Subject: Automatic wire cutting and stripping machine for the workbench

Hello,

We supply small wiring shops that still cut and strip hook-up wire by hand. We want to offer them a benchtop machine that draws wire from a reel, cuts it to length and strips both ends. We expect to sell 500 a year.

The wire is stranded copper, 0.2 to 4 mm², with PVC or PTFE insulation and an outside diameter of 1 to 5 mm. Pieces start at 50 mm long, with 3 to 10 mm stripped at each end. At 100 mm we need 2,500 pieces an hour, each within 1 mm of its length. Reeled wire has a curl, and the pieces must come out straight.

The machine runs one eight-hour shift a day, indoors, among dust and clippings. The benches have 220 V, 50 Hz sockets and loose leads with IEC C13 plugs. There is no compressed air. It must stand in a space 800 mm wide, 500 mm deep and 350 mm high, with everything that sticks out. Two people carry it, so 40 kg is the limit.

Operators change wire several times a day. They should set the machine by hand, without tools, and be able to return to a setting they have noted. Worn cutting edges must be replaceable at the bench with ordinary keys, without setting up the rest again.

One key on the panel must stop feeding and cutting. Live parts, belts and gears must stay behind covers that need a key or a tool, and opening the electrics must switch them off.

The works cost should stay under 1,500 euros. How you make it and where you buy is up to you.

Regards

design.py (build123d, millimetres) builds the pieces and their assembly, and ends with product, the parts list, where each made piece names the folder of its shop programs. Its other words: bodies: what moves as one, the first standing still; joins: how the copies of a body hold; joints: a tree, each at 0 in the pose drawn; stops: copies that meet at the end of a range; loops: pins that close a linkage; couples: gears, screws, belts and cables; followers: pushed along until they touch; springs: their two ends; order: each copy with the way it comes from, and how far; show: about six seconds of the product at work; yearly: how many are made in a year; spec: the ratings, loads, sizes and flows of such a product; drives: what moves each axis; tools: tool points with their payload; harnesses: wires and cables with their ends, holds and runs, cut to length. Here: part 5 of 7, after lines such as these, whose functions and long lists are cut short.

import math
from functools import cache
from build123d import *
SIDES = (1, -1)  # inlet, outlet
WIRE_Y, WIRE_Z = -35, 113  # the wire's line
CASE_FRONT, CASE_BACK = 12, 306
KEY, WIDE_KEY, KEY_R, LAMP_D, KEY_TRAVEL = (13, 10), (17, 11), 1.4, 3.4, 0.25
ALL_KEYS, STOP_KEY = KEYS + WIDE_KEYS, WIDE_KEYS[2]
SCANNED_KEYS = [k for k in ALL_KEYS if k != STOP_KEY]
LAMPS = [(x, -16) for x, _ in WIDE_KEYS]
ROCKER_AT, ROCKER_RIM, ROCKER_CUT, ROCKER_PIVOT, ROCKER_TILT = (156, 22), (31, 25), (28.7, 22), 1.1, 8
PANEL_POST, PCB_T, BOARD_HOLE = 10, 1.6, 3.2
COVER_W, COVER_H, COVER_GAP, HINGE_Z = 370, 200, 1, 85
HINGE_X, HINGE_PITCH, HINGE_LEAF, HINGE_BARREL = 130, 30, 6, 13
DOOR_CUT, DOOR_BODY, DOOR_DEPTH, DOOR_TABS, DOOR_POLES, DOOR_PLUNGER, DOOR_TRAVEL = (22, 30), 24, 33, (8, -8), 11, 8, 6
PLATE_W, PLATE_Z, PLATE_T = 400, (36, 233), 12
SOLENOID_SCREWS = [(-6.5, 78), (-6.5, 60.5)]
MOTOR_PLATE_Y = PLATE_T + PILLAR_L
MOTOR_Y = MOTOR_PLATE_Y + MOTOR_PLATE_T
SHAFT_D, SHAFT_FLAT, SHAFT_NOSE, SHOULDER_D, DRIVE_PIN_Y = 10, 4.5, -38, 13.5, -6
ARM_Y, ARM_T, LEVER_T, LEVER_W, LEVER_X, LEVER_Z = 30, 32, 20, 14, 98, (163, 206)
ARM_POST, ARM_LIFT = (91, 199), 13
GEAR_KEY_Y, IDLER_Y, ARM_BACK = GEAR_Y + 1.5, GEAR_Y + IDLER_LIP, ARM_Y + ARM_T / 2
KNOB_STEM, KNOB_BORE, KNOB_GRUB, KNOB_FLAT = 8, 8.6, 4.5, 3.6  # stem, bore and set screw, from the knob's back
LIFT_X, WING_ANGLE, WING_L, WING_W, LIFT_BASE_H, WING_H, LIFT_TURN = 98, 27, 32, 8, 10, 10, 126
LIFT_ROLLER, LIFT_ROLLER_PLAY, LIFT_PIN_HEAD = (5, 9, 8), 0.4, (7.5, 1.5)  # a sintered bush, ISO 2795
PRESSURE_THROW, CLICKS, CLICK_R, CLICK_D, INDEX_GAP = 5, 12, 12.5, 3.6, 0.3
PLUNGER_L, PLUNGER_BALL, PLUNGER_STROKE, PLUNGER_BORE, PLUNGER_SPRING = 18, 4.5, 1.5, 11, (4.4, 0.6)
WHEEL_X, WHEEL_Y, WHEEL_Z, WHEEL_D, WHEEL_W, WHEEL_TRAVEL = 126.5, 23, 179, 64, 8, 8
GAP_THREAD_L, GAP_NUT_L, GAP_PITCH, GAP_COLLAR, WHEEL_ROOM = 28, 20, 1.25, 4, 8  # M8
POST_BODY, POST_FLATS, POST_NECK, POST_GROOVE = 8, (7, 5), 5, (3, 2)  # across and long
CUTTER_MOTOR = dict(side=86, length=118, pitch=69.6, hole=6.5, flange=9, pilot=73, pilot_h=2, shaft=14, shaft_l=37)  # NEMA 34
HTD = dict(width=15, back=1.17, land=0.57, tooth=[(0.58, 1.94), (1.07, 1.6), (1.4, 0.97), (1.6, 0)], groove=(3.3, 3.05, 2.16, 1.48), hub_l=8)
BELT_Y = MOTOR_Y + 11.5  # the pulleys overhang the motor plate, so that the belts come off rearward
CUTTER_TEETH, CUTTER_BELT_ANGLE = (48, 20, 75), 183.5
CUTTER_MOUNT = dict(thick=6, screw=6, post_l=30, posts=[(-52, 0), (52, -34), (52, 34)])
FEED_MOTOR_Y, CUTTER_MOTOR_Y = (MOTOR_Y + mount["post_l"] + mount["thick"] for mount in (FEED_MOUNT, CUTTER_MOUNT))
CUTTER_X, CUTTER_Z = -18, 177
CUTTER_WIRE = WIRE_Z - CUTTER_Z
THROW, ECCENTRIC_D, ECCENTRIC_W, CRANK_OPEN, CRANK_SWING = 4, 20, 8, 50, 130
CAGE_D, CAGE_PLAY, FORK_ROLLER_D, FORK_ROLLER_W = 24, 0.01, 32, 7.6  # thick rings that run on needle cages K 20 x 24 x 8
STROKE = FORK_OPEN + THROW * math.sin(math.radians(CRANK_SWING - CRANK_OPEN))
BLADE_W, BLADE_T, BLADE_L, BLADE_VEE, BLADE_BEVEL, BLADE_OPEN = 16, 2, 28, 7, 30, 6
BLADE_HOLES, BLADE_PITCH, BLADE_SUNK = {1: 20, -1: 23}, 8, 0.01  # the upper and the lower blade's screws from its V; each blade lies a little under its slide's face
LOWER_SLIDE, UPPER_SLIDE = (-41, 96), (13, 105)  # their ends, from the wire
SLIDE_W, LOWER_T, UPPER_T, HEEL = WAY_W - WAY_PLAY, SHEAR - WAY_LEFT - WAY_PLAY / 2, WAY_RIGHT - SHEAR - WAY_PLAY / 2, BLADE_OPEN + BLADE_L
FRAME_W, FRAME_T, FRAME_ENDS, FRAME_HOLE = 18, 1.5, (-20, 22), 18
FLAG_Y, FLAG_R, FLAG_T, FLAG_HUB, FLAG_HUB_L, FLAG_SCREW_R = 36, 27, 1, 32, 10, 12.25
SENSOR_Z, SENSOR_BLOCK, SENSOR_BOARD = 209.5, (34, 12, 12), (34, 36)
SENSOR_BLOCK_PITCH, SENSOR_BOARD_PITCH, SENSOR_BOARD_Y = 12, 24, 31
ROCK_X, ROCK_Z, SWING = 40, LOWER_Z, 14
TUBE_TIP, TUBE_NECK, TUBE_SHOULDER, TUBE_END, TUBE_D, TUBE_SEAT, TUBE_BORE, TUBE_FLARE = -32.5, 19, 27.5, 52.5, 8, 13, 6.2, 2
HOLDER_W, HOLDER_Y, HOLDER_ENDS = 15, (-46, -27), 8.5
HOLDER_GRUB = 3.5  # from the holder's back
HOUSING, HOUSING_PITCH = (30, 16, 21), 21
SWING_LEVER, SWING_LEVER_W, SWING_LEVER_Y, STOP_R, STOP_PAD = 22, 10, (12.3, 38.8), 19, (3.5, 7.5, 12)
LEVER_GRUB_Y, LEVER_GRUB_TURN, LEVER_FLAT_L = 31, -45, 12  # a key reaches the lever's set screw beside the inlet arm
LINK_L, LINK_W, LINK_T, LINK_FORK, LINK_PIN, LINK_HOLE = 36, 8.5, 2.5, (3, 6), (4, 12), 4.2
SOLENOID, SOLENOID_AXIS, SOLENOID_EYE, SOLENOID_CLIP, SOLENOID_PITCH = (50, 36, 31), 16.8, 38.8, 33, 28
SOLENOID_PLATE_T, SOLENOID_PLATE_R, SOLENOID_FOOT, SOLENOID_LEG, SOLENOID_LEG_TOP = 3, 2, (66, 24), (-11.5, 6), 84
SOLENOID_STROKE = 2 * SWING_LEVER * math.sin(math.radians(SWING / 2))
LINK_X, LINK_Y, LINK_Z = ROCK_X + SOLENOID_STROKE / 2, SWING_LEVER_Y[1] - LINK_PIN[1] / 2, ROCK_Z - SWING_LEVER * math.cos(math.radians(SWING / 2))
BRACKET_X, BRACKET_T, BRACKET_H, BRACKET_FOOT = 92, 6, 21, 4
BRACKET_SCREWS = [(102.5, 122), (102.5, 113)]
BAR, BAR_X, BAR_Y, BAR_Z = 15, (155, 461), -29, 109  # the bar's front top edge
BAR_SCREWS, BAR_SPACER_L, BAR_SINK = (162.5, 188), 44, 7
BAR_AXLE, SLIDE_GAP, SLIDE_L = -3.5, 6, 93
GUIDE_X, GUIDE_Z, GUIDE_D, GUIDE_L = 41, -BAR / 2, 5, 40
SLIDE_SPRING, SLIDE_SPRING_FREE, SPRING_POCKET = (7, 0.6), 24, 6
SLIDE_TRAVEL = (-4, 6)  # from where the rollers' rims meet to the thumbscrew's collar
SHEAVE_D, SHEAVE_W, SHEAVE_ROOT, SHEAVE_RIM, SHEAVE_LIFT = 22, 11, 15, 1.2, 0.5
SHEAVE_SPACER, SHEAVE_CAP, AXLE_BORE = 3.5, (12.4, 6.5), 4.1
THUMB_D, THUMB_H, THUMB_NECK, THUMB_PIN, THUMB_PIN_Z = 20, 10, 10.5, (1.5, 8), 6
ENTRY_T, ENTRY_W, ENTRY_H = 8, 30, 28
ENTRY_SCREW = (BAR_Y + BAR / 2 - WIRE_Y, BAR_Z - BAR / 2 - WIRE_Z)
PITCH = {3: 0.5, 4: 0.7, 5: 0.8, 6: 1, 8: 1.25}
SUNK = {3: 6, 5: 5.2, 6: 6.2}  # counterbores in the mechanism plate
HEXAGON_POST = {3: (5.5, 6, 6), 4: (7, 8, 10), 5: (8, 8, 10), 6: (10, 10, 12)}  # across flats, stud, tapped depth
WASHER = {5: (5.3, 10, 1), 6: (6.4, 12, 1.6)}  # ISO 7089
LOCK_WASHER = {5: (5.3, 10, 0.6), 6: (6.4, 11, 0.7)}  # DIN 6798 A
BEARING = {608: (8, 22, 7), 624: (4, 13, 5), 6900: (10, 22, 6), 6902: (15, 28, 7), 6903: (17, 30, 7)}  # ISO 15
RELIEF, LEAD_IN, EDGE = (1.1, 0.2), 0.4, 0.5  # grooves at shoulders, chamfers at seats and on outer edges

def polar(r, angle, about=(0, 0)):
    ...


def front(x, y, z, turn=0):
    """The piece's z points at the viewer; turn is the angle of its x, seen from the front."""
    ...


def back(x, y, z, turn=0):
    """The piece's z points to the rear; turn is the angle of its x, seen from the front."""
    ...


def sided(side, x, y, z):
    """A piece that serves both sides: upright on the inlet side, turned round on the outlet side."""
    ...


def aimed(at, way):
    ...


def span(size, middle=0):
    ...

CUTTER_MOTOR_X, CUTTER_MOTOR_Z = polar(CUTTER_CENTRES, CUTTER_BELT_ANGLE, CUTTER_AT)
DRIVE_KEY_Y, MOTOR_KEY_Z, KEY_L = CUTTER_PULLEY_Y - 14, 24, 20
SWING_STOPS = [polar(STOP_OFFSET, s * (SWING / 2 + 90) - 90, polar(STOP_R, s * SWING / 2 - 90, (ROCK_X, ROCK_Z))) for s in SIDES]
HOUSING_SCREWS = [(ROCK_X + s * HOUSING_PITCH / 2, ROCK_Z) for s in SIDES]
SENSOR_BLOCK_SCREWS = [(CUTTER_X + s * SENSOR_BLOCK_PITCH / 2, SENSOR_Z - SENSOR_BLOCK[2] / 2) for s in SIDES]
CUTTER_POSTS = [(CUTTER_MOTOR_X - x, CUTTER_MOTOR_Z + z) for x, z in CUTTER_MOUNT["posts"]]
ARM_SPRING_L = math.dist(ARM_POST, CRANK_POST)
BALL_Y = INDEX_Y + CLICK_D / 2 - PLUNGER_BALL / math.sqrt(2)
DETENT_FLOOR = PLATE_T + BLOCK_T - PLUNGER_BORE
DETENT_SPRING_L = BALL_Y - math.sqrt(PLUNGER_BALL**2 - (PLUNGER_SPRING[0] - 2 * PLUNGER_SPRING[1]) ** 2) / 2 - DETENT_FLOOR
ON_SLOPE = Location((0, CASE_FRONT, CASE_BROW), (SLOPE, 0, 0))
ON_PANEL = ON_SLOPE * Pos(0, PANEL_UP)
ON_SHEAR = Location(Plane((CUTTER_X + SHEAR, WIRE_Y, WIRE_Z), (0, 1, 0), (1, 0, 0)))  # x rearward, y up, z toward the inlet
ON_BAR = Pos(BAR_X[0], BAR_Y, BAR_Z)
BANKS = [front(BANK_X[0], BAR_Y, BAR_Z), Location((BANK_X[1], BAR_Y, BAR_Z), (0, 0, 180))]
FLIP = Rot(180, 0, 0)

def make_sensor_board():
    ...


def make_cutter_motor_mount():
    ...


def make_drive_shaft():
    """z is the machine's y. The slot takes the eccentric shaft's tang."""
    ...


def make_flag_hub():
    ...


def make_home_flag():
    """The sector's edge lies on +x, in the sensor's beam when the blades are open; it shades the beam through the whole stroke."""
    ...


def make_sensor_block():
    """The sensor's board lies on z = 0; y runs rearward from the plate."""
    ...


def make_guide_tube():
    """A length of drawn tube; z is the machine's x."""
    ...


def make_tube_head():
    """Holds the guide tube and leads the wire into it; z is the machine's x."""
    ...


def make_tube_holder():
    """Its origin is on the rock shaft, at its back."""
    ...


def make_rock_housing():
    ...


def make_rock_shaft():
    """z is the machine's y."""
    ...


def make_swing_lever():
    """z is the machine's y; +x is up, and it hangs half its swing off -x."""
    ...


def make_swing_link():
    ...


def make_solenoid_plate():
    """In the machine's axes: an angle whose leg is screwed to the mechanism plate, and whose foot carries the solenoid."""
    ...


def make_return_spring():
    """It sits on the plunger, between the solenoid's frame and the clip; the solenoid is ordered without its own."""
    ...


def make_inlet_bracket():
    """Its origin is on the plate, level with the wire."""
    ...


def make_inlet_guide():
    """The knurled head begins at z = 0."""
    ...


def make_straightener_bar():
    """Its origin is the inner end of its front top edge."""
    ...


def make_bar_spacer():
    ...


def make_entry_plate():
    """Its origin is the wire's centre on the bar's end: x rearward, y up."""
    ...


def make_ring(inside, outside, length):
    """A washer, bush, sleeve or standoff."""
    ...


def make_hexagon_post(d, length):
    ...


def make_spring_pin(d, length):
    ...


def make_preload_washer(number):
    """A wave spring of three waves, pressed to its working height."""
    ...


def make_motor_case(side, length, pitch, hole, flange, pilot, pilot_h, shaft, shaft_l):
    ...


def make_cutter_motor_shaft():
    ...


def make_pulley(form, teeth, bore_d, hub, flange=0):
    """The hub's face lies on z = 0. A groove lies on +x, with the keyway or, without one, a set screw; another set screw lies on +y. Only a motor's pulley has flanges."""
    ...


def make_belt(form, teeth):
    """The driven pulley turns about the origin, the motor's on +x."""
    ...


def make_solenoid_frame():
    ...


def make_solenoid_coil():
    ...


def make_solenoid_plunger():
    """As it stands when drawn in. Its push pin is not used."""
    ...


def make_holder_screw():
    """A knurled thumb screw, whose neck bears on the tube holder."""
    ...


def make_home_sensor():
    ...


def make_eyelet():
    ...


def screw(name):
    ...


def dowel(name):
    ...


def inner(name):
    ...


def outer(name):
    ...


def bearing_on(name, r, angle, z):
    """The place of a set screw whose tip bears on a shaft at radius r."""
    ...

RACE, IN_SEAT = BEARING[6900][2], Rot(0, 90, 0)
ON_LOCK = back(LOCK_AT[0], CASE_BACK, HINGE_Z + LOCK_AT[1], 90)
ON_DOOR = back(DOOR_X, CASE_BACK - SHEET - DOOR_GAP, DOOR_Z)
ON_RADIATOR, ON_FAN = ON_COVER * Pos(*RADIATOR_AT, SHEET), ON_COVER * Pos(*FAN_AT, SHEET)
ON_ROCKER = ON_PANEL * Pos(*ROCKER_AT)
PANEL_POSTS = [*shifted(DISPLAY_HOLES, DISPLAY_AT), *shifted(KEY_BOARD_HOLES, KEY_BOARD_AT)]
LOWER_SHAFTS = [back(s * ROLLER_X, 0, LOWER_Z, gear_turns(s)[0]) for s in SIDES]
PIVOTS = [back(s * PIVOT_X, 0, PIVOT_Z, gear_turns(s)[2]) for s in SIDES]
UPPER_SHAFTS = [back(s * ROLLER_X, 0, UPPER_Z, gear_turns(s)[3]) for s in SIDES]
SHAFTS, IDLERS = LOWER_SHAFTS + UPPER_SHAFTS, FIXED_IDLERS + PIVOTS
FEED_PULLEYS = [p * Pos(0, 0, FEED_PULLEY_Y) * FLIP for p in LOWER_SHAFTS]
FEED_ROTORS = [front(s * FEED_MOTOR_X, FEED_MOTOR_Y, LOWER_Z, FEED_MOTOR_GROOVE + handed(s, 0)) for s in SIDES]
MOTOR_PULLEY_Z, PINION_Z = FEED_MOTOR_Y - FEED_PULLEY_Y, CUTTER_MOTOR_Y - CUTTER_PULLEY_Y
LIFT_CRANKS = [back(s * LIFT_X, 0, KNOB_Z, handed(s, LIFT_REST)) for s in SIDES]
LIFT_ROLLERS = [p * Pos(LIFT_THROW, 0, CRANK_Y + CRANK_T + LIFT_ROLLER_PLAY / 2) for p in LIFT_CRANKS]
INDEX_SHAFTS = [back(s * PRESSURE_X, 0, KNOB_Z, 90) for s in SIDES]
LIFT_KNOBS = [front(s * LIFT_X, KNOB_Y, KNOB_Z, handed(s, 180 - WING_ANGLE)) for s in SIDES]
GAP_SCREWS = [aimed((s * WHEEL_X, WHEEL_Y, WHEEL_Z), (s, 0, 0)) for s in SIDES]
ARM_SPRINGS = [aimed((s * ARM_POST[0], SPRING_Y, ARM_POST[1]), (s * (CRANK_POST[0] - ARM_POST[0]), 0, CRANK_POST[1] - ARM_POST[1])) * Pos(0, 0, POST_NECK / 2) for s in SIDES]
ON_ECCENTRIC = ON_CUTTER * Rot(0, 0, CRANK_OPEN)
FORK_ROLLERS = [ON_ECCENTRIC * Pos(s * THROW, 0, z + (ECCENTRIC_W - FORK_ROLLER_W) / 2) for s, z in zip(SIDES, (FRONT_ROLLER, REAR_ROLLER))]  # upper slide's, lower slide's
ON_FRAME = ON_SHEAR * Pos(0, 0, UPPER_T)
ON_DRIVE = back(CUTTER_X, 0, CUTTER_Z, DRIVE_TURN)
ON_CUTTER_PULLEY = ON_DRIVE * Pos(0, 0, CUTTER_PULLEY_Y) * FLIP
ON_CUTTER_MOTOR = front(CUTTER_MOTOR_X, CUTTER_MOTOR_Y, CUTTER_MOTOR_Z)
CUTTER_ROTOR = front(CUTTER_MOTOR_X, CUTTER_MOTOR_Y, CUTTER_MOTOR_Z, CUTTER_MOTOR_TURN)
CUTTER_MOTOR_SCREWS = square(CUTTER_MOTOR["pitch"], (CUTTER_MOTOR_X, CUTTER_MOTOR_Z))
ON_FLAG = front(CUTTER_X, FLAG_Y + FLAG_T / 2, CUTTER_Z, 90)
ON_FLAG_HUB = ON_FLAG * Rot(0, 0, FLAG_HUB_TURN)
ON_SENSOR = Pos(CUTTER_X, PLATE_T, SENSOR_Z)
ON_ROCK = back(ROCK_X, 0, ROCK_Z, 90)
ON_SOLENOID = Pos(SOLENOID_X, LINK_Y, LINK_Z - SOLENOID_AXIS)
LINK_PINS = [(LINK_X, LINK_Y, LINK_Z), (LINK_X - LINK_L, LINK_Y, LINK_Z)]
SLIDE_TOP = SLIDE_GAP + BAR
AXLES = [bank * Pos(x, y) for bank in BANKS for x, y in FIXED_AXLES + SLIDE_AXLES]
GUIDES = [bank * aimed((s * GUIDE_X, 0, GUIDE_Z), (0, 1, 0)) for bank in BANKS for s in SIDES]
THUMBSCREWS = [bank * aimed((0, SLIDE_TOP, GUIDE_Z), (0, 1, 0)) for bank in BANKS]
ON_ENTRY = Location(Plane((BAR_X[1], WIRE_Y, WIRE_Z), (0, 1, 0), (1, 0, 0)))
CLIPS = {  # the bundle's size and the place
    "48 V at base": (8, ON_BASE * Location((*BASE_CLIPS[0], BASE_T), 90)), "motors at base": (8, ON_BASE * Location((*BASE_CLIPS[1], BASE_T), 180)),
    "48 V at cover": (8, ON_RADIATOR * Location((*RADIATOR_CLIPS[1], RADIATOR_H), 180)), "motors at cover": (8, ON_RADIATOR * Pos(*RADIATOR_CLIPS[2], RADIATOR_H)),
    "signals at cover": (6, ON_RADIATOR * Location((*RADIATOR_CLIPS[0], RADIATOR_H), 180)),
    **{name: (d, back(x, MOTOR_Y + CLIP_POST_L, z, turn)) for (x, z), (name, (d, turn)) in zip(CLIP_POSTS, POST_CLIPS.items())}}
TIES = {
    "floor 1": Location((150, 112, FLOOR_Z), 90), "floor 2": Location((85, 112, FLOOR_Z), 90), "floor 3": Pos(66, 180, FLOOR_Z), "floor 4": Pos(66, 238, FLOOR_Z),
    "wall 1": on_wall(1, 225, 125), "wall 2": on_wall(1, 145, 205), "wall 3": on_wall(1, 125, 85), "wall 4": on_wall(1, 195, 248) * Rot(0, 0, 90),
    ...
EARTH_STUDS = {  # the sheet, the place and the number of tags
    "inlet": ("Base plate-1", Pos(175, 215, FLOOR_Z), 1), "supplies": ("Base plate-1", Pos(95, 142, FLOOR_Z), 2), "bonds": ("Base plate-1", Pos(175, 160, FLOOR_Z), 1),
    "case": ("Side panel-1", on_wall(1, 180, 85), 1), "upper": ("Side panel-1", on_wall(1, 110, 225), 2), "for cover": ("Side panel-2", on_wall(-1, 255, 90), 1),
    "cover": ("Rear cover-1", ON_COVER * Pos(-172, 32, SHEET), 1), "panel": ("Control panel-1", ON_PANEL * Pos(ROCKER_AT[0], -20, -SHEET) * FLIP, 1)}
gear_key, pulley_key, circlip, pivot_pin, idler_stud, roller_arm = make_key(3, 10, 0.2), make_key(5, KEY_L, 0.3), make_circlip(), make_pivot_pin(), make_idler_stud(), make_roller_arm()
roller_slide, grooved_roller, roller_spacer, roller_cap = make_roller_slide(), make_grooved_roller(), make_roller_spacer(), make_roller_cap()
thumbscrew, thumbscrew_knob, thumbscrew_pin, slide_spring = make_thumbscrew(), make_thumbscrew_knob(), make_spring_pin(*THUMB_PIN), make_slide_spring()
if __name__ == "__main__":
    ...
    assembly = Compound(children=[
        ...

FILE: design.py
        *[ON_FRAME * Pos(x, FRAME_HOLE, FRAME_T) * screw("Frame screw") for x in span(BLADE_PITCH)],  # Frame screw
        ON_DRIVE * make_drive_shaft(),  # Drive shaft-1
        ON_DRIVE * Pos(0, 0, PLATE_T - BEARING[6903][2]) * inner("Drive front"),  # Drive front bearing inner-1
        ON_DRIVE * Pos(0, 0, PLATE_T - BEARING[6903][2]) * outer("Drive front"),  # Drive front bearing outer-1
        ON_DRIVE * Pos(0, 0, MOTOR_PLATE_Y) * inner("Drive rear"),  # Drive rear bearing inner-1
        ON_DRIVE * Pos(0, 0, MOTOR_PLATE_Y) * outer("Drive rear"),  # Drive rear bearing outer-1
        ON_DRIVE * Pos(0, 0, MOTOR_PLATE_Y + BEARING[6902][2]) * make_preload_washer(6902),  # Drive preload washer-1
        ON_CUTTER_PULLEY * make_pulley(HTD, CUTTER_TEETH[0], 15, 40),  # Cutter pulley-1
        ON_CUTTER_PULLEY * bearing_on("Cutter pulley set screw", 7.5, 90, HTD["hub_l"] / 2) * screw("Cutter pulley set screw"),  # Cutter pulley set screw-1
        ON_DRIVE * Pos(4.5, 0, DRIVE_KEY_Y) * IN_SEAT * pulley_key,  # Pulley key-1
        CUTTER_ROTOR * Pos(4, 0, MOTOR_KEY_Z) * IN_SEAT * pulley_key,  # Pulley key-2
        front(CUTTER_X, BELT_Y, CUTTER_Z, CUTTER_BELT_ANGLE) * make_belt(HTD, CUTTER_TEETH),  # Cutter belt-1
        ON_CUTTER_MOTOR * make_motor_case(**CUTTER_MOTOR),  # Cutter motor-1
        CUTTER_ROTOR * make_cutter_motor_shaft(),  # Cutter motor shaft-1
        CUTTER_ROTOR * Pos(0, 0, PINION_Z) * make_pulley(HTD, CUTTER_TEETH[1], CUTTER_MOTOR["shaft"], 25, 36),  # Pinion pulley-1
        CUTTER_ROTOR * bearing_on("Pinion set screw", 7, 90, PINION_Z + HTD["hub_l"] / 2) * screw("Pinion set screw"),  # Pinion set screw-1
        *[back(x, CUTTER_MOTOR_Y + CUTTER_MOTOR["flange"] + LOCK_WASHER[6][2], z) * screw("Cutter motor screw") for x, z in CUTTER_MOTOR_SCREWS],  # Cutter motor screw
        *[back(x, CUTTER_MOTOR_Y + CUTTER_MOTOR["flange"], z) * make_ring(*LOCK_WASHER[6]) for x, z in CUTTER_MOTOR_SCREWS],  # Cutter motor washer
        sided(-1, -CUTTER_MOTOR_X, CUTTER_MOTOR_Y - CUTTER_MOUNT["thick"] / 2, CUTTER_MOTOR_Z) * make_cutter_motor_mount(),  # Cutter motor mount-1
        *[back(x, MOTOR_Y, z, 90) * make_hexagon_post(6, CUTTER_MOUNT["post_l"]) for x, z in CUTTER_POSTS],  # Cutter mount post
        *[back(x, CUTTER_MOTOR_Y, z) * make_ring(*WASHER[6]) for x, z in CUTTER_POSTS],  # Cutter mount washer
        *[back(x, CUTTER_MOTOR_Y + WASHER[6][2], z) * screw("Cutter mount screw") for x, z in CUTTER_POSTS],  # Cutter mount screw
        ON_FLAG * make_home_flag(),  # Home flag-1
        ON_FLAG_HUB * FLIP * make_flag_hub(),  # Flag hub-1
        *[ON_FLAG_HUB * Pos(0, y, FLAG_T) * screw("Flag screw") for y in span(2 * FLAG_SCREW_R)],  # Flag screw
        ON_FLAG_HUB * bearing_on("Flag set screw", 8.5, 0, -FLAG_HUB_L / 2) * screw("Flag set screw"),  # Flag set screw-1
        ON_SENSOR * make_sensor_block(),  # Sensor block-1
        *[back(x, PLATE_T + SENSOR_BLOCK[1], z) * screw("Sensor block screw") for x, z in SENSOR_BLOCK_SCREWS],  # Sensor block screw
        Pos(CUTTER_X, SENSOR_BOARD_Y, SENSOR_Z + PCB_T) * FLIP * make_sensor_board(),  # Sensor board-1
        *[ON_SENSOR * Pos(x, SENSOR_BLOCK[1] / 2, PCB_T) * screw("Sensor board screw") for x in span(SENSOR_BOARD_PITCH)],  # Sensor board screw
        Pos(CUTTER_X, FLAG_Y, SENSOR_Z) * FLIP * make_home_sensor(),  # Home sensor-1

        front(ROCK_X, 0, ROCK_Z) * make_rock_housing(),  # Rock housing-1
        *[front(x, -HOUSING[2], z) * screw("Housing screw") for x, z in HOUSING_SCREWS],  # Housing screw
        *[ON_ROCK * Pos(0, 0, y) * make_ring(10, 12, 12) for y in (0, -HOUSING[2])],  # Rock bush
        ON_ROCK * make_rock_shaft(),  # Rock shaft-1
        front(ROCK_X, HOLDER_Y[1], ROCK_Z) * make_tube_holder(),  # Tube holder-1
        front(ROCK_X, HOLDER_Y[0], ROCK_Z) * make_holder_screw(),  # Holder screw-1
        front(ROCK_X, HOLDER_Y[1], ROCK_Z) * bearing_on("Holder set screw", KNOB_FLAT, -90, HOLDER_GRUB) * screw("Holder set screw"),  # Holder set screw-1
        aimed((0, WIRE_Y, WIRE_Z), (1, 0, 0)) * make_guide_tube(),  # Guide tube-1
        aimed((0, WIRE_Y, WIRE_Z), (1, 0, 0)) * make_tube_head(),  # Tube head-1
        Pos(ROCK_X, WIRE_Y) * bearing_on("Tube set screw", TUBE_SEAT / 2 - 0.02, -90, WIRE_Z) * screw("Tube set screw"),  # Tube set screw-1
        ON_ROCK * make_swing_lever(),  # Swing lever-1
        ON_ROCK * bearing_on("Lever set screw", SHAFT_FLAT, LEVER_GRUB_TURN, LEVER_GRUB_Y) * screw("Lever set screw"),  # Lever set screw-1
        *[back(x, PLATE_T - 8, z) * dowel("Swing stop pin") for x, z in SWING_STOPS],  # Swing stop pin
        *[back(x, PLATE_T, z) * make_ring(*STOP_PAD) for x, z in SWING_STOPS],  # Stop pad
        front(LINK_X - LINK_L / 2, LINK_Y, LINK_Z) * make_swing_link(),  # Swing link-1
        back(*LINK_PINS[0]) * Pos(0, 0, -LINK_PIN[1] / 2) * dowel("Link pin"),  # Link pin-1
        back(*LINK_PINS[1], 90) * make_spring_pin(*LINK_PIN),  # Plunger pin-1
        make_solenoid_plate(),  # Solenoid plate-1
        *[front(x, SUNK[3], z) * screw("Solenoid plate screw") for x, z in SOLENOID_SCREWS],  # Solenoid plate screw
        ON_SOLENOID * make_solenoid_frame(),  # Solenoid-1
        ON_SOLENOID * make_solenoid_coil(),  # Solenoid coil-1
        ON_SOLENOID * Pos(SOLENOID_STROKE, 0) * make_solenoid_plunger(),  # Solenoid plunger-1
        ON_SOLENOID * aimed((SOLENOID[0] / 2, 0, SOLENOID_AXIS), (1, 0, 0)) * make_return_spring(),  # Return spring-1
        *[ON_SOLENOID * Pos(x, 0, -SOLENOID_PLATE_T) * FLIP * screw("Solenoid screw") for x in span(SOLENOID_PITCH)],  # Solenoid screw
        front(BRACKET_X, 0, WIRE_Z) * make_inlet_bracket(),  # Inlet bracket-1
        *[front(x, -BRACKET_FOOT, z) * screw("Bracket screw") for x, z in BRACKET_SCREWS],  # Bracket screw
        aimed((BRACKET_X + BRACKET_T, WIRE_Y, WIRE_Z), (1, 0, 0)) * make_inlet_guide(),  # Inlet guide-1
        Pos(BRACKET_X + BRACKET_T / 2, WIRE_Y) * bearing_on("Guide set screw", 4.48, -90, WIRE_Z) * screw("Guide set screw"),  # Guide set screw-1

        ON_BAR * make_straightener_bar(),  # Straightener bar-1
        front(BAR_X[0], 0, BAR_Z - BAR / 2) * make_bar_spacer(),  # Bar spacer-1
        *[front(x, BAR_Y + BAR_SINK, BAR_Z - BAR / 2) * screw("Bar screw") for x in BAR_SCREWS],  # Bar screw
        *[bank * Pos(0, SLIDE_GAP + BAR / 2) * roller_slide for bank in BANKS],  # Roller slide
        *[p * Pos(0, 0, SLIDE_TOP + SLIDE_TRAVEL[1] + EDGE - GUIDE_L) * dowel("Guide pin") for p in GUIDES],  # Guide pin
        *[p * Pos(0, 0, -SPRING_POCKET) * slide_spring for p in GUIDES],  # Slide spring
        *[p * thumbscrew for p in THUMBSCREWS],  # Thumbscrew
        *[p * thumbscrew_knob for p in THUMBSCREWS],  # Thumbscrew knob
        *[p * Pos(0, 0, THUMB_PIN_Z) * IN_SEAT * thumbscrew_pin for p in THUMBSCREWS],  # Thumbscrew pin
        *[p * roller_spacer for p in AXLES],  # Roller spacer
        *[p * Pos(0, 0, SHEAVE_LIFT) * grooved_roller for p in AXLES],  # Grooved roller
        *[p * Pos(0, 0, SHEAVE_SPACER) * inner("Roller") for p in AXLES],  # Roller bearing inner
        *[p * Pos(0, 0, SHEAVE_SPACER) * outer("Roller") for p in AXLES],  # Roller bearing outer
        *[p * Pos(0, 0, SHEAVE_SPACER + BEARING[624][2]) * roller_cap for p in AXLES],  # Roller cap
        *[p * Pos(0, 0, SHEAVE_SPACER + BEARING[624][2] + SHEAVE_CAP[1]) * screw("Axle screw") for p in AXLES],  # Axle screw
        ON_ENTRY * make_entry_plate(),  # Entry plate-1
        ON_ENTRY * Pos(*ENTRY_SCREW, ENTRY_T) * screw("Entry screw"),  # Entry screw-1
        ON_ENTRY * Pos(0, 0, ENTRY_T) * make_eyelet(),  # Eyelet-1
    ])


# ======================================================================================== Product
FRONT, REAR, ABOVE, BELOW, RIGHT, LEFT = [0, -1, 0], [0, 1, 0], [0, 0, 1], [0, 0, -1], [1, 0, 0], [-1, 0, 0]
bodies = {"frame": ["Base plate-1"]}
joins, joints, stops, loops, couples, followers, springs, drives = [], [], [], [], [], [], [], []


def point(place, x=0, y=0, z=0):
    return list((place * Pos(x, y, z)).position)


def way(place, x=0, y=0, z=0):
    return [round(a - b, 9) for a, b in zip(point(place, x, y, z), point(place))]


def copies(name, count, lot=1):
    """The names of count copies; lot 2 is the next count of them."""
    return [f"{name}-{(lot - 1) * count + k}" for k in range(1, count + 1)]


def numbered(n, *names):
    return [f"{name}-{n}" for name in names]


def rings(name, n=1):
    return numbered(n, f"{name} bearing inner", f"{name} bearing outer")


def made(material, finish, *names, **more):
    return {name: {"folder": name.lower().replace(" ", "_"), "material": material, "finish": finish, **more} for name in names}


def bought(what, *names, **more):
    return {name: {"bought": what, **more} for name in names}


def unit(what, *parts):
    """The pieces of one bought unit, each (name, material, finish, grams, threads...)."""
    return {name: {"bought": what, "material": material, "finish": finish, "grams": grams, **({"threads": threads} if threads else {})} for name, material, finish, grams, *threads in parts}


def thread(d, start, end, male=False, pitch=None):
    return {"male": male, "d": d, "pitch": pitch or PITCH[d], "from": list(start), "to": list(end)}


def hub_threads(form, bore_d, hub):
    return [thread(4, (*polar(hub / 2, a), form["hub_l"] / 2), (*polar(bore_d / 2, a), form["hub_l"] / 2)) for a in ((90,) if form is HTD else (0, 90))]


def post_threads(d, length):
    _, stud, tapped = HEXAGON_POST[d]
    return thread(d, (0, 0, -1.5 * PITCH[d]), (0, 0, -stud), male=True), thread(d, (0, 0, length), (0, 0, length - tapped))


def join(how, host, *names):
    joins.extend([name, host, how] for name in names)


def thread_lock(host, *names):
    """Medium-strength locking compound, on threads that turn or shake."""
    join("glue", host, *names)  # the thread holds, and a key still undoes it


def seat(name, n, shaft, housing):
    """A bearing's rings, pressed on the shaft and into the housing; None for a ring that is pushed on or in by hand."""
    for ring, host in zip(rings(name, n), (shaft, housing)):
        if host:
            join("press", host, ring)


def joint(name, kind, at, axis, members, on="frame", **more):
    """A joint, and the body of the same name that it moves."""
    bodies[name] = members
    joints.append({"name": name, "type": kind, "on": on, "moves": name, "at": list(at), "axis": axis, **more})


def stop(name, at, *between):
    stops.append({"joint": name, "at": at, "between": list(between)})


def put(names, source=None, travel=30, **more):
    step = {"put": [names] if isinstance(names, str) else list(names), **more}
    return {**step, "from": source, "travel": travel} if source else step


def group(name, *steps):
    return {"group": name, "steps": list(steps)}


def clips(*names):
    sizes = {name: d for name, (d, _) in CLIPS.items()}
    return [f"Cable clip {sizes[name]}-{[n for n in sizes if sizes[n] == sizes[name]].index(name) + 1}" for name in names]


def clip_screws(*names):
    return [f"Clip screw-{list(CLIPS).index(name) + 1}" for name in names]


def mounts(*names):
    return [f"Tie mount-{list(TIES).index(name) + 1}" for name in names]


def studs(*names, piece="Earth stud"):
    return [f"{piece}-{list(EARTH_STUDS).index(name) + 1}" for name in names]


def put_clips(source, *names):
    return put(clips(*names), source), put(clip_screws(*names), source)


def put_studs(source, *names):
    return put(studs(*names), source), put(studs(*names, piece="Earth nut"), source)


# ---- Case, base and rear cover
COVER_CLIPS = ("48 V at cover", "motors at cover", "signals at cover")
DRIVER_TIES, WALL_TIES = ("face 2", "face 3", "top 1", "top 2"), ("wall 1", "wall 2", "wall 3", "wall 4")
join("weld", "Shell-1", *copies("Side panel", 2), "Tray floor-1", "Panel ledge-1", "Cover stop-1")
join("press", "Shell-1", *copies("Plate nut", 6), *copies("Hinge nut", 4))
join("press", "Rear cover-1", *copies("Hinge nut", 4, 2))
join("glue", "Base plate-1", *copies("Tie mount", 4))
join("glue", "Side panel-1", *mounts(*WALL_TIES))
join("glue", "Motor plate-1", *mounts("solenoid 1", "solenoid 2", "sensor 1", "sensor 2"))
join("glue", "Cutter motor-1", *mounts("cutter leads"))
for name in DRIVER_TIES:
    join("glue", f"Stepper driver-{name[-1]}", *mounts(name))
for name, (sheet, _, _) in EARTH_STUDS.items():
    join("weld", sheet, *studs(name))
join("glue", "Shell-1", "Ruler-1")
join("snap", "Shell-1", "Mains inlet-1")
join("weld", "Side panel-1", "Interlock bracket-1", *copies("Relay stud", 2))
join("snap", "Interlock bracket-1", "Interlock switch-1")
for n in (1, 2):
    join("weld", f"Side panel-{n}", f"Base rail-{n}", f"Runner-{n}")
    join("weld", f"Runner-{n}", f"Runner stop-{n}")
    join("press", f"Side panel-{n}", *copies("Handle nut", 2, n))
joint("rear cover", "hinge", (0, CASE_BACK + HINGE_BARREL / 2, HINGE_Z), LEFT,
      [*numbered(1, "Rear cover", "Lock barrel", "Lock nut", "Cover knob", "Cover knob screw", "Radiator", "Fan frame"), *copies("Moving leaf", 2), *copies("Hinge screw", 4, 2), *copies("Hinge nut", 4, 2),
       *copies("Radiator screw", 4), *copies("Stepper driver", 3), *copies("Driver screw", 6), *copies("Fan screw", 4), *copies("Fan nut", 4),
       *clips(*COVER_CLIPS), *clip_screws(*COVER_CLIPS), *mounts(*DRIVER_TIES), *studs("cover"), *studs("cover", piece="Earth nut")],
      range=[0, 114], after={"lock": 90}, holds_by=["Fixed leaf-1", "Moving leaf-1"])
joint("lock", "hinge", point(ON_LOCK), REAR, numbered(1, "Lock plug", "Lock cam", "Cam screw"), "rear cover", range=[0, 90], holds_by=["Lock barrel-1", "Lock plug-1"])
joint("interlock", "slide", point(ON_DOOR), REAR, ["Interlock plunger-1"], range=[0, DOOR_TRAVEL])
followers.append({"joint": "interlock", "between": ["Interlock plunger-1", "Rear cover-1"], "toward": 1})
joint("fan", "hinge", point(ON_FAN, z=10), REAR, ["Fan rotor-1"], "rear cover")
drives.append({"joint": "fan", "by": ["Fan frame-1", "Fan rotor-1"], "rated": 0.003, "peak": 0.006, "speed": 18000, "brake": False})

base_steps = group(
    "base", put("Base plate-1"), *put_studs(ABOVE, "inlet", "supplies", "bonds"), put(copies("Foot", 4), BELOW), put(copies("Foot screw", 4), BELOW, 45), put(copies("Foot nut", 4), ABOVE),
    *[put(numbered(1, f"{supply} supply", f"{supply} terminal cover"), ABOVE) for supply in ("Motor", "Logic")],
    put([*copies("Motor supply screw", 4), *copies("Logic supply screw", 4)], BELOW),
    put(copies("Tie mount", 4), ABOVE), *put_clips(ABOVE, "48 V at base", "motors at base"))
cover_steps = group(
    "cover", put("Rear cover-1"), *put_studs(FRONT, "cover"), put(copies("Hinge nut", 4, 2), FRONT), put(["Lock barrel-1", "Lock plug-1"], REAR), put("Lock nut-1", FRONT),
    put("Cover knob-1", REAR), put("Cover knob screw-1", FRONT),
    put("Radiator-1", FRONT), put(copies("Radiator screw", 4), REAR), *put_clips(FRONT, *COVER_CLIPS), put(copies("Stepper driver", 3), FRONT), put(copies("Driver screw", 6), FRONT, 90),
    put(mounts(*DRIVER_TIES[:2]), FRONT), put(mounts(*DRIVER_TIES[2:]), ABOVE),
    put(["Fan frame-1", "Fan rotor-1"], FRONT), put(["Fan nut-1", "Fan nut-3"], BELOW), put(["Fan nut-2", "Fan nut-4"], ABOVE), put(copies("Fan screw", 4), REAR),
    *[put(numbered(n, "Fixed leaf", "Moving leaf"), REAR) for n in (1, 2)], put(copies("Hinge screw", 4, 2), REAR))
case_steps = group(
    "case", put("Shell-1"), put(["Tray floor-1", "Panel ledge-1"], BELOW, 300), put("Cover stop-1", path=[[0, -20, 0], [0, 0, -300]]),
    put(copies("Plate nut", 6), path=[[0, 10, 0], [0, 0, -250]]), put(copies("Hinge nut", 4), FRONT, 320),
    *[step for n, s in enumerate(SIDES, 1) for step in (
        group(f"side {n}", put(f"Side panel-{n}"), put([f"Base rail-{n}", f"Runner-{n}", *copies("Handle nut", 2, n)], [-s, 0, 0]), put(f"Runner stop-{n}", ABOVE),
              *put_studs([-s, 0, 0], *[name for name in EARTH_STUDS if EARTH_STUDS[name][0] == f"Side panel-{n}"])), put(f"@side {n}", [s, 0, 0]))],
    *[put(names, path=[[-45, 0, 0], [0, 0, -250]]) for names in (["Interlock bracket-1", *copies("Relay stud", 2)], ["Stop relay-1", *mounts(*WALL_TIES)], copies("Relay nut", 2))],
    put(["Interlock switch-1", "Interlock plunger-1"], REAR, 50),
    *[step for n, s in enumerate(SIDES, 1) for step in (put([f"Handle strap-{n}", *copies("Handle cap", 2, n)], [s, 0, 0]), put(copies("Handle screw", 2, n), [s, 0, 0]))],
    put("Ruler-1", way(ON_SLOPE, z=1)), put("Mains inlet-1", REAR, 40), cover_steps, put("@cover", REAR, 120), put(copies("Hinge screw", 4), REAR),
    put("Lock cam-1", path=[[0, -110, 0], [0, 0, -280]]), put("Cam screw-1", path=[[0, -110, 0], [0, 0, -280]]))

# ---- Control panel
OUT, IN = way(ON_PANEL, z=1), way(ON_PANEL, z=-1)
SWITCHES = [numbered(1, "Stop switch", "Stop button") if at == STOP_KEY else numbered(SCANNED_KEYS.index(at) + 1, "Key switch", "Key button") for at in ALL_KEYS]
join("glue", "Control panel-1", "Panel film-1")
join("press", "Control panel-1", *copies("Panel standoff", len(PANEL_POSTS)))
join("snap", "Control panel-1", "Mains switch-1")
join("solder", "Key board-1", *[switch for switch, _ in SWITCHES], *copies("Lamp", len(LAMPS)))
joint("mains switch", "hinge", point(ON_ROCKER, z=ROCKER_PIVOT), way(ON_PANEL, y=1), ["Rocker-1"], range=[0, 2 * ROCKER_TILT], holds_by=["Mains switch-1", "Rocker-1"])
for n, (at, (switch, button)) in enumerate(zip(ALL_KEYS, SWITCHES), 1):
    joint(f"key {n}", "slide", point(ON_PANEL, *at, 2 - PANEL_POST), IN, [button], range=[0, KEY_TRAVEL], holds_by=[switch, button])

panel_steps = group(
    "panel", put("Control panel-1"), *put_studs(IN, "panel"), put(copies("Panel standoff", len(PANEL_POSTS)), OUT), put("Panel film-1", OUT), put(["Mains switch-1", "Rocker-1"], OUT),
    group("keys", put("Key board-1"), *[put(switch, OUT) for switch in SWITCHES], put(copies("Lamp", len(LAMPS)), OUT)),
    put("@keys", IN), put(["Display-1", "Display glass-1"], IN), put(copies("Panel board screw", len(PANEL_POSTS)), IN))

# ---- Feed units
join("glue", "Mechanism plate-1", *numbered(1, "Inlet dial plate", "Outlet dial plate", "Rating plate", "Badge"))
join("press", "Mechanism plate-1", *copies("Dial rivet", 2), *copies("Knob bush", 4), *copies("Lift stop pin", 2), *copies("Swing stop pin", 2), *copies("Pivot pin", 2), "Rock bush-1", "Pilot ring-1")
thread_lock("Motor plate-1", *copies("Feed mount post", 6), *copies("Cutter mount post", 3))
GAP_TURN = 360 * WHEEL_TRAVEL / GAP_PITCH
feed_steps, feed_motor_steps, knob_steps = [], [], []

for n, (s, side) in enumerate(zip(SIDES, ("inlet", "outlet")), 1):
    m, out = n + 2, [s, 0, 0]  # copy m of a piece used twice a side: the upper, the pivot's, or the pressure knob's
    lower, upper, pulley_at, rotor = LOWER_SHAFTS[n - 1], UPPER_SHAFTS[n - 1], FEED_PULLEYS[n - 1], FEED_ROTORS[n - 1]
    on_shaft = ("Feed roller", "Roller lock washer", "Roller screw", "Drive pin", "Roller gear", "Gear key", "Circlip")
    seat("Lower front", n, f"Lower shaft-{n}", "Mechanism plate-1")
    seat("Lower rear", n, f"Lower shaft-{n}", None)
    seat("Idler", n, None, f"Idler gear-{n}")
    seat("Idler", m, None, f"Idler gear-{m}")
    for k in (2 * n - 1, 2 * n):
        seat("Arm", k, f"Upper shaft-{n}", None)
    for k, shaft in enumerate(numbered(n, "Lower shaft", "Upper shaft", "Idler stud", *["Pivot pin"] * 3)):
        join("snap", shaft, f"Circlip-{n + 2 * k}")
    for host, guest in (("Lower shaft", f"Drive pin-{n}"), ("Upper shaft", f"Drive pin-{m}"), ("Lift crank", f"Lift pin-{n}"), ("Control block", f"Knob bush-{n + 4}")):
        join("press", f"{host}-{n}", guest)
    join("press", f"Gap screw-{n}", *numbered(n, "Gap wheel", "Gap ball"))
    join("press", f"Roller arm-{n}", *copies("Arm bush", 2, n))
    join("glue", f"Roller arm-{n}", f"Wear strip-{n}")
    join("glue", f"Pressure knob-{n}", f"Knob inlay-{n}")
    for host, guest in (("Control block", "Detent"), ("Roller arm", "Spring post"), ("Index shaft", "Crank post")):
        thread_lock(*numbered(n, host, guest))
    for pulley in ("Feed pulley", "Motor pulley"):
        thread_lock(f"{pulley}-{n}", *copies(f"{pulley} set screw", 2, n))

    joint(f"{side} feed", "hinge", point(lower, z=PLATE_T), FRONT,
          [*numbered(n, "Lower shaft", "Feed pulley", "Lower front bearing inner", "Lower rear bearing inner", *on_shaft), *copies("Feed pulley set screw", 2, n)])
    joint(f"{side} motor", "hinge", point(rotor), FRONT, [*numbered(n, "Feed motor shaft", "Motor pulley"), *copies("Motor pulley set screw", 2, n)])
    joint(f"{side} fixed idler", "hinge", point(IDLERS[n - 1], z=IDLER_Y), FRONT, numbered(n, "Idler gear", "Idler bearing outer"))
    joint(f"{side} pivot idler", "hinge", point(IDLERS[m - 1], z=IDLER_Y), FRONT, numbered(m, "Idler gear", "Idler bearing outer"))
    joint(f"{side} arm", "hinge", point(PIVOTS[n - 1], z=ARM_Y), [0, -s, 0],
          [*numbered(n, "Roller arm", "Wear strip", "Spring post"), *copies("Arm bush", 2, n), *copies("Arm bearing outer", 2, n)], range=[0, ARM_LIFT])
    joint(f"{side} upper roller", "hinge", point(upper, z=ARM_Y), FRONT, [*numbered(n, "Upper shaft", "Arm spacer"), *numbered(m, *on_shaft), *copies("Arm bearing inner", 2, n)], f"{side} arm")
    joint(f"{side} lift", "hinge", point(LIFT_CRANKS[n - 1]), [0, s, 0], numbered(n, "Lift crank", "Lift pin", "Lift knob", "Knob set screw", "Knob washer"),
          range=[0, LIFT_TURN], holds_by=numbered(n, "Wave washer", "Lift crank"))
    joint(f"{side} lift roller", "hinge", point(LIFT_ROLLERS[n - 1], z=LIFT_ROLLER[2] / 2), REAR, [f"Lift roller-{n}"], f"{side} lift")
    joint(f"{side} gap", "screw", point(GAP_SCREWS[n - 1]), [-s, 0, 0], numbered(n, "Gap screw", "Gap ball", "Gap wheel"), pitch=GAP_PITCH, range=[0, GAP_TURN],
          holds_by=numbered(n, "Drag screw", "Gap screw"))
    joint(f"{side} pressure", "hinge", point(INDEX_SHAFTS[n - 1]), [0, s, 0],
          [*numbered(n, "Index shaft", "Crank post", "Pressure knob", "Knob inlay"), *numbered(m, "Knob set screw", "Knob washer")], holds_by=numbered(n, "Detent ball", "Index shaft"))
    joint(f"{side} detent", "slide", point(INDEX_SHAFTS[n - 1], CLICK_R, 0, BALL_Y), FRONT, [f"Detent ball-{n}"], range=[0, PLUNGER_STROKE])
    for at in (0, LIFT_TURN):
        stop(f"{side} lift", at, *numbered(n, "Lift crank", "Lift stop pin"))
    stop(f"{side} gap", 0, *numbered(n, "Gap wheel", "Control block"))
    stop(f"{side} gap", GAP_TURN, f"Gap wheel-{n}", "Mechanism plate-1")
    couples += [{"follows": f"{side} motor", "drive": f"{side} feed", "between": numbered(n, "Motor pulley", "Feed pulley"), "belt": f"Feed belt-{n}"},
                {"follows": f"{side} fixed idler", "drive": f"{side} feed", "ratio": -1, "between": numbered(n, "Idler gear", "Roller gear")},
                {"follows": f"{side} pivot idler", "drive": f"{side} fixed idler", "ratio": -1, "between": [f"Idler gear-{m}", f"Idler gear-{n}"]},
                {"follows": f"{side} upper roller", "drive": f"{side} pivot idler", "ratio": -1, "between": numbered(m, "Roller gear", "Idler gear")}]  # it also rolls on the idler as the arm lifts
    followers += [{"joint": f"{side} arm", "between": numbered(n, "Wear strip", "Gap ball", "Lift roller"), "toward": -1},
                  {"joint": f"{side} detent", "between": numbered(n, "Detent ball", "Index shaft"), "toward": -1}]
    springs.append({"copy": f"Arm spring-{n}", "from": [f"{side} arm", point(ARM_SPRINGS[n - 1])], "to": [f"{side} pressure", point(ARM_SPRINGS[n - 1], z=ARM_SPRING_L - POST_NECK)]})
    springs.append({"copy": f"Detent spring-{n}", "from": ["frame", point(INDEX_SHAFTS[n - 1], CLICK_R, 0, DETENT_FLOOR)],
                    "to": [f"{side} detent", point(INDEX_SHAFTS[n - 1], CLICK_R, 0, DETENT_FLOOR + DETENT_SPRING_L)]})
    drives.append({"joint": f"{side} feed", "by": numbered(n, "Feed motor", "Feed motor shaft"), "rated": 1.48, "peak": 2.1, "speed": 2300, "brake": False})  # pull-out torques, at this speed and slowly

    feed_steps += [
        put(f"Wave washer-{n}", REAR), group(f"{side} crank", put(f"Lift crank-{n}"), put(f"Lift roller-{n}", REAR), put(f"Lift pin-{n}", REAR)), put(f"@{side} crank", REAR, 40),
        group(f"{side} control", put(f"Control block-{n}"), put(f"Knob bush-{n + 4}", REAR), put(numbered(n, "Detent", "Detent ball", "Detent spring"), FRONT),
              group(f"{side} wheel", put(f"Gap screw-{n}"), put(f"Gap ball-{n}", [-s, 0, 0]), put(f"Gap wheel-{n}", out, 40)), put(f"@{side} wheel", [-s, 0, 0], 35), put(f"Drag screw-{n}", BELOW)),
        put(f"@{side} control", REAR, 50), put(copies("Control block screw", 2, n), FRONT, 40), put(f"Index shaft-{n}", REAR, 70), put(f"Crank post-{n}", REAR),
        group(f"{side} lower shaft", put(f"Lower shaft-{n}"), put(rings("Lower front", n), FRONT, 55), put(f"Drive pin-{n}", way(lower, x=1), 15)),  # pressed on by the inner ring
        put(f"@{side} lower shaft", REAR, 60),  # pressed in by the outer ring
        put(f"Gear key-{n}", way(lower, x=1), 8), put(f"Roller gear-{n}", REAR, 90), put(f"Circlip-{n}", REAR, 70), put(f"Pivot pin-{n}", REAR),
        group(f"{side} arm", put(f"Roller arm-{n}"), put(f"Wear strip-{n}", out), put(f"Arm bush-{2 * n - 1}", FRONT), put(f"Arm bush-{2 * n}", REAR),
              group(f"{side} upper shaft", put(f"Upper shaft-{n}"), put(f"Drive pin-{m}", way(upper, x=1), 15), put(rings("Arm", 2 * n - 1), REAR, 55), put(f"Arm spacer-{n}", REAR, 50)),
              put(f"@{side} upper shaft", FRONT, 60), put(rings("Arm", 2 * n), REAR),  # both are pressed on by their inner rings
              put(f"Gear key-{m}", way(upper, x=1), 8), put(f"Roller gear-{m}", REAR), put(f"Circlip-{m}", REAR), put(f"Spring post-{n}", REAR)),
        put(f"@{side} arm", REAR, 170), put(f"Arm washer-{n}", REAR, 60), put(f"Circlip-{n + 10}", REAR, 60), put(f"Circlip-{n + 6}", REAR, 55),
        group(f"{side} pivot idler", put(f"Idler gear-{m}"), put(rings("Idler", m), REAR)), put(f"@{side} pivot idler", REAR, 55), put(f"Circlip-{n + 8}", REAR, 45),
        put(f"Arm spring-{n}", ABOVE)]
    feed_motor_steps += [
        group(f"{side} fixed idler", put(f"Idler gear-{n}"), put(rings("Idler", n), REAR), put(f"Idler stud-{n}", REAR), put(f"Circlip-{n + 4}", FRONT)),
        put(f"@{side} fixed idler", path=[[0, -11, 0], [0, 0, -100]]), put(f"Stud screw-{n}", REAR),
        put(f"Feed pulley-{n}", REAR), put(f"Feed pulley set screw-{2 * n - 1}", way(pulley_at, x=1), 15), put(f"Feed pulley set screw-{2 * n}", way(pulley_at, y=1), 15),
        put(copies("Feed mount post", 3, n), REAR),
        group(f"{side} motor", put(numbered(n, "Feed motor", "Feed motor shaft")), put(f"Motor pulley-{n}", FRONT),
              put(f"Motor pulley set screw-{2 * n - 1}", way(rotor, x=1)), put(f"Motor pulley set screw-{2 * n}", way(rotor, y=1)),
              put(f"Feed motor mount-{n}", FRONT), put(copies("Feed motor washer", 4, n), REAR, 100), put(copies("Feed motor screw", 4, n), REAR, 100),
              put(f"Feed belt-{n}", path=[[s * 8, 0, 0], [0, -30, 0]])),
        put(f"@{side} motor", REAR, 40), put(copies("Feed mount washer", 3, n), REAR, 100), put(copies("Feed mount screw", 3, n), REAR, 100)]  # the belt slides onto the driven pulley
    knob_steps += [put(f"Knob set screw-{n}", way(LIFT_KNOBS[n - 1], x=-1), 12), put(f"Knob set screw-{m}", BELOW, 12)]

# ---- Cutter
CUTTER_TORQUE = 10.2  # N m: half of the motor's holding torque, through the belt
seat("Drive front", 1, "Drive shaft-1", "Mechanism plate-1")
seat("Drive rear", 1, "Drive shaft-1", None)
seat("Base", 1, "Eccentric shaft-1", "Cutter base-1")
seat("Box", 1, "Eccentric shaft-1", None)
join("press", "Cutter base-1", *copies("Block dowel", 2))
join("press", "Upper slide-1", "Clamp pin-1")
join("solder", "Sensor board-1", "Home sensor-1")
join("glue", "Drive box-1", "Warning plate-1")
thread_lock("Upper slide-1", *copies("Frame screw", 2))
thread_lock("Flag hub-1", *copies("Flag screw", 2))
thread_lock("Cutter pulley-1", "Cutter pulley set screw-1")
thread_lock("Pinion pulley-1", "Pinion set screw-1")
joint("cutter", "hinge", point(ON_DRIVE), REAR,
      [*numbered(1, "Drive shaft", "Eccentric shaft", "Drive front bearing inner", "Drive rear bearing inner", "Cutter pulley", "Cutter pulley set screw", "Pulley key", "Home flag", "Flag hub", "Flag set screw"),
       "Base bearing inner-1", "Box bearing inner-1", "Thrust sleeve-1", "Thrust collar-1", *copies("Flag screw", 2)], range=[0, CRANK_SWING])
joint("cutter motor", "hinge", point(CUTTER_ROTOR), REAR, [*numbered(1, "Cutter motor shaft", "Pinion pulley", "Pinion set screw"), "Pulley key-2"])
joint("upper slide", "slide", point(ON_SHEAR, y=-CUTTER_WIRE), BELOW,
      [*numbered(1, "Upper slide", "Blade", "Blade clamp", "Clamp pin", "Centring frame"), *copies("Upper blade screw", 2), *copies("Frame screw", 2)], range=[0, STROKE])
joint("lower slide", "slide", point(ON_SHEAR, y=-CUTTER_WIRE), ABOVE, ["Lower slide-1", "Blade-2", *copies("Lower blade screw", 2)], range=[0, STROKE])
for n, slide in enumerate(("upper slide", "lower slide"), 1):
    middle = point(FORK_ROLLERS[n - 1], z=FORK_ROLLER_W / 2)
    joint(f"fork roller {n}", "hinge", middle, REAR, numbered(n, "Fork roller", "Needle cage"), "cutter")  # the cage turns with its roller
    loops.append({"between": [slide, f"fork roller {n}"], "type": "slot", "at": middle, "axis": REAR, "along": RIGHT})
couples.append({"follows": "cutter motor", "drive": "cutter", "between": ["Pinion pulley-1", "Cutter pulley-1"], "belt": "Cutter belt-1"})
drives.append({"joint": "cutter", "by": ["Cutter motor-1", "Cutter motor shaft-1"], "rated": CUTTER_TORQUE, "peak": 14.3, "speed": 1000, "brake": False})  # pull-out torques, at this speed and slowly

cutter_steps = group(
    "cutter", put("Cutter base-1"), put(rings("Base"), FRONT),
    group("eccentrics", put("Eccentric shaft-1"), *[put(piece, FRONT) for piece in numbered(1, "Needle cage", "Fork roller", "Thrust collar")],
          *[put(piece, path=[[0, ECCENTRIC_W + 0.3, 0], way(ON_ECCENTRIC, x=THROW), [0, 35, 0]]) for piece in numbered(2, "Needle cage", "Fork roller")], put("Thrust sleeve-1", REAR, 35)),
    put("@eccentrics", FRONT), group("upper slide", put("Upper slide-1"), put("Clamp pin-1", LEFT)), put("@upper slide", LEFT, 60), put("Lower slide-1", LEFT, 60), put("Blade clamp-1", LEFT),
    put("Cutter block-1", LEFT), put(copies("Block dowel", 2), REAR), put(copies("Cutter block screw", 2), REAR),
    put(rings("Box"), FRONT), put("Drive box-1", FRONT, 50), put(copies("Drive box screw", 2), REAR), put("Warning plate-1", FRONT),
    put(copies("Ear screw", 2), RIGHT), put("Centring frame-1", RIGHT), put(copies("Frame screw", 2), RIGHT), put("Cutter cap-1", ABOVE), put(copies("Cap screw", 2), ABOVE))
blade_steps = [  # with rollers and guides in place, as at a blade change
    put("Blade-2", path=[[BLADE_T + 0.5, 0, 0], [0, -40, 0]]), put(copies("Lower blade screw", 2), RIGHT),
    put("Blade-1", path=[[0, 0, UPPER_SLIDE[0] - HEEL - 1], [0, -40, 0]]), put(copies("Upper blade screw", 2), RIGHT)]
cutter_drive_steps = [
    put("Sensor block-1", REAR), put(copies("Sensor block screw", 2), REAR),
    group("drive shaft", put("Drive shaft-1"), put(rings("Drive front"), FRONT)), put("@drive shaft", REAR),  # pressed on by the inner ring, then in by the outer
    group("flag", put("Flag hub-1"), put("Home flag-1", FRONT), put(copies("Flag screw", 2), FRONT)), put("@flag", REAR, 70),
    group("sensor", put("Sensor board-1"), put("Home sensor-1", BELOW)), put("@sensor", ABOVE, 40), put(copies("Sensor board screw", 2), ABOVE), put("Flag set screw-1", way(ON_FLAG_HUB, x=1))]
cutter_motor_steps = [
    put("Pulley key-1", way(ON_DRIVE, x=1)), put("Cutter pulley-1", REAR, 50), put("Cutter pulley set screw-1", way(ON_CUTTER_PULLEY, y=1)), put(copies("Cutter mount post", 3), REAR),
    group("cutter motor", put(["Cutter motor-1", "Cutter motor shaft-1"]), put("Pulley key-2", way(CUTTER_ROTOR, x=1)), put("Pinion pulley-1", FRONT, 40), put("Pinion set screw-1", way(CUTTER_ROTOR, y=1)),
          put("Cutter motor mount-1", FRONT, 45), put(copies("Cutter motor washer", 4), REAR, 140), put(copies("Cutter motor screw", 4), REAR, 140),
          put(mounts("cutter leads"), BELOW), put("Cutter belt-1", path=[[-20, 0, 0], [0, -30, 0]])),
    put("@cutter motor", REAR, 45), put(copies("Cutter mount washer", 3), REAR, 140), put(copies("Cutter mount screw", 3), REAR, 140)]

# ---- Guides
join("glue", "Tube head-1", "Guide tube-1")  # retaining compound
join("press", "Rock housing-1", "Rock bush-2")
join("press", "Swing lever-1", "Link pin-1")
join("press", "Solenoid plunger-1", "Plunger pin-1")
thread_lock("Swing lever-1", "Lever set screw-1")
thread_lock("Tube holder-1", "Holder set screw-1")  # set to slide on the shaft's flat without play
thread_lock("Solenoid-1", *copies("Solenoid screw", 2))
thread_lock("Solenoid plate-1", *copies("Solenoid plate screw", 2))
joint("tube swing", "hinge", point(ON_ROCK), REAR,
      numbered(1, "Rock shaft", "Tube holder", "Holder screw", "Holder set screw", "Guide tube", "Tube head", "Tube set screw", "Swing lever", "Lever set screw", "Link pin"), range=[0, SWING])
joint("link", "hinge", LINK_PINS[0], REAR, ["Swing link-1"], "tube swing")
joint("plunger", "slide", point(ON_SOLENOID, z=SOLENOID_AXIS), LEFT, ["Solenoid plunger-1", "Plunger pin-1"], range=[0, SOLENOID_STROKE])
loops.append({"between": ["link", "plunger"], "at": list(LINK_PINS[1]), "axis": REAR})
for n, at in enumerate((0, SWING), 1):
    join("press", f"Swing stop pin-{n}", f"Stop pad-{n}")
    stop("tube swing", at, "Swing lever-1", f"Stop pad-{n}")
springs.append({"copy": "Return spring-1", "from": ["frame", point(ON_SOLENOID, SOLENOID[0] / 2, 0, SOLENOID_AXIS)],
                "to": ["plunger", point(ON_SOLENOID, SOLENOID_CLIP + SOLENOID_STROKE, 0, SOLENOID_AXIS)]})
drives.append({"joint": "tube swing", "by": ["Solenoid-1", "Solenoid plunger-1"], "rated": 0.35, "peak": 0.6, "speed": 280, "brake": False})  # at the start of the stroke, warm and cold

swing_steps = [
    group("lever", put("Swing lever-1"), put("Swing link-1", BELOW), put("Link pin-1", REAR)), put("@lever", REAR),
    group("rock housing", put("Rock housing-1"), put("Rock bush-2", FRONT)), put("@rock housing", FRONT), put(copies("Housing screw", 2), FRONT, 40),
    put("Rock shaft-1", FRONT, 70), put("Lever set screw-1", way(ON_ROCK, *polar(1, LEVER_GRUB_TURN)))]
solenoid_steps = [
    group("solenoid", put("Solenoid plate-1"), put(numbered(1, "Solenoid", "Solenoid coil"), ABOVE), put(copies("Solenoid screw", 2), BELOW),
          put("Return spring-1", RIGHT), put("Solenoid plunger-1", RIGHT, 80)),
    put("@solenoid", BELOW, 60), put(copies("Solenoid plate screw", 2), FRONT), put("Plunger pin-1", REAR)]
guide_steps = [
    group("holder", put("Tube holder-1"), group("tube", put("Tube head-1"), put("Guide tube-1", LEFT)), put("@tube", RIGHT, 90), put("Tube set screw-1", FRONT)),
    put("@holder", FRONT), put("Holder screw-1", FRONT), put("Holder set screw-1", BELOW, 15),
    put("Inlet bracket-1", FRONT), put(copies("Bracket screw", 2), FRONT, 60), put("Inlet guide-1", RIGHT), put("Guide set screw-1", FRONT)]
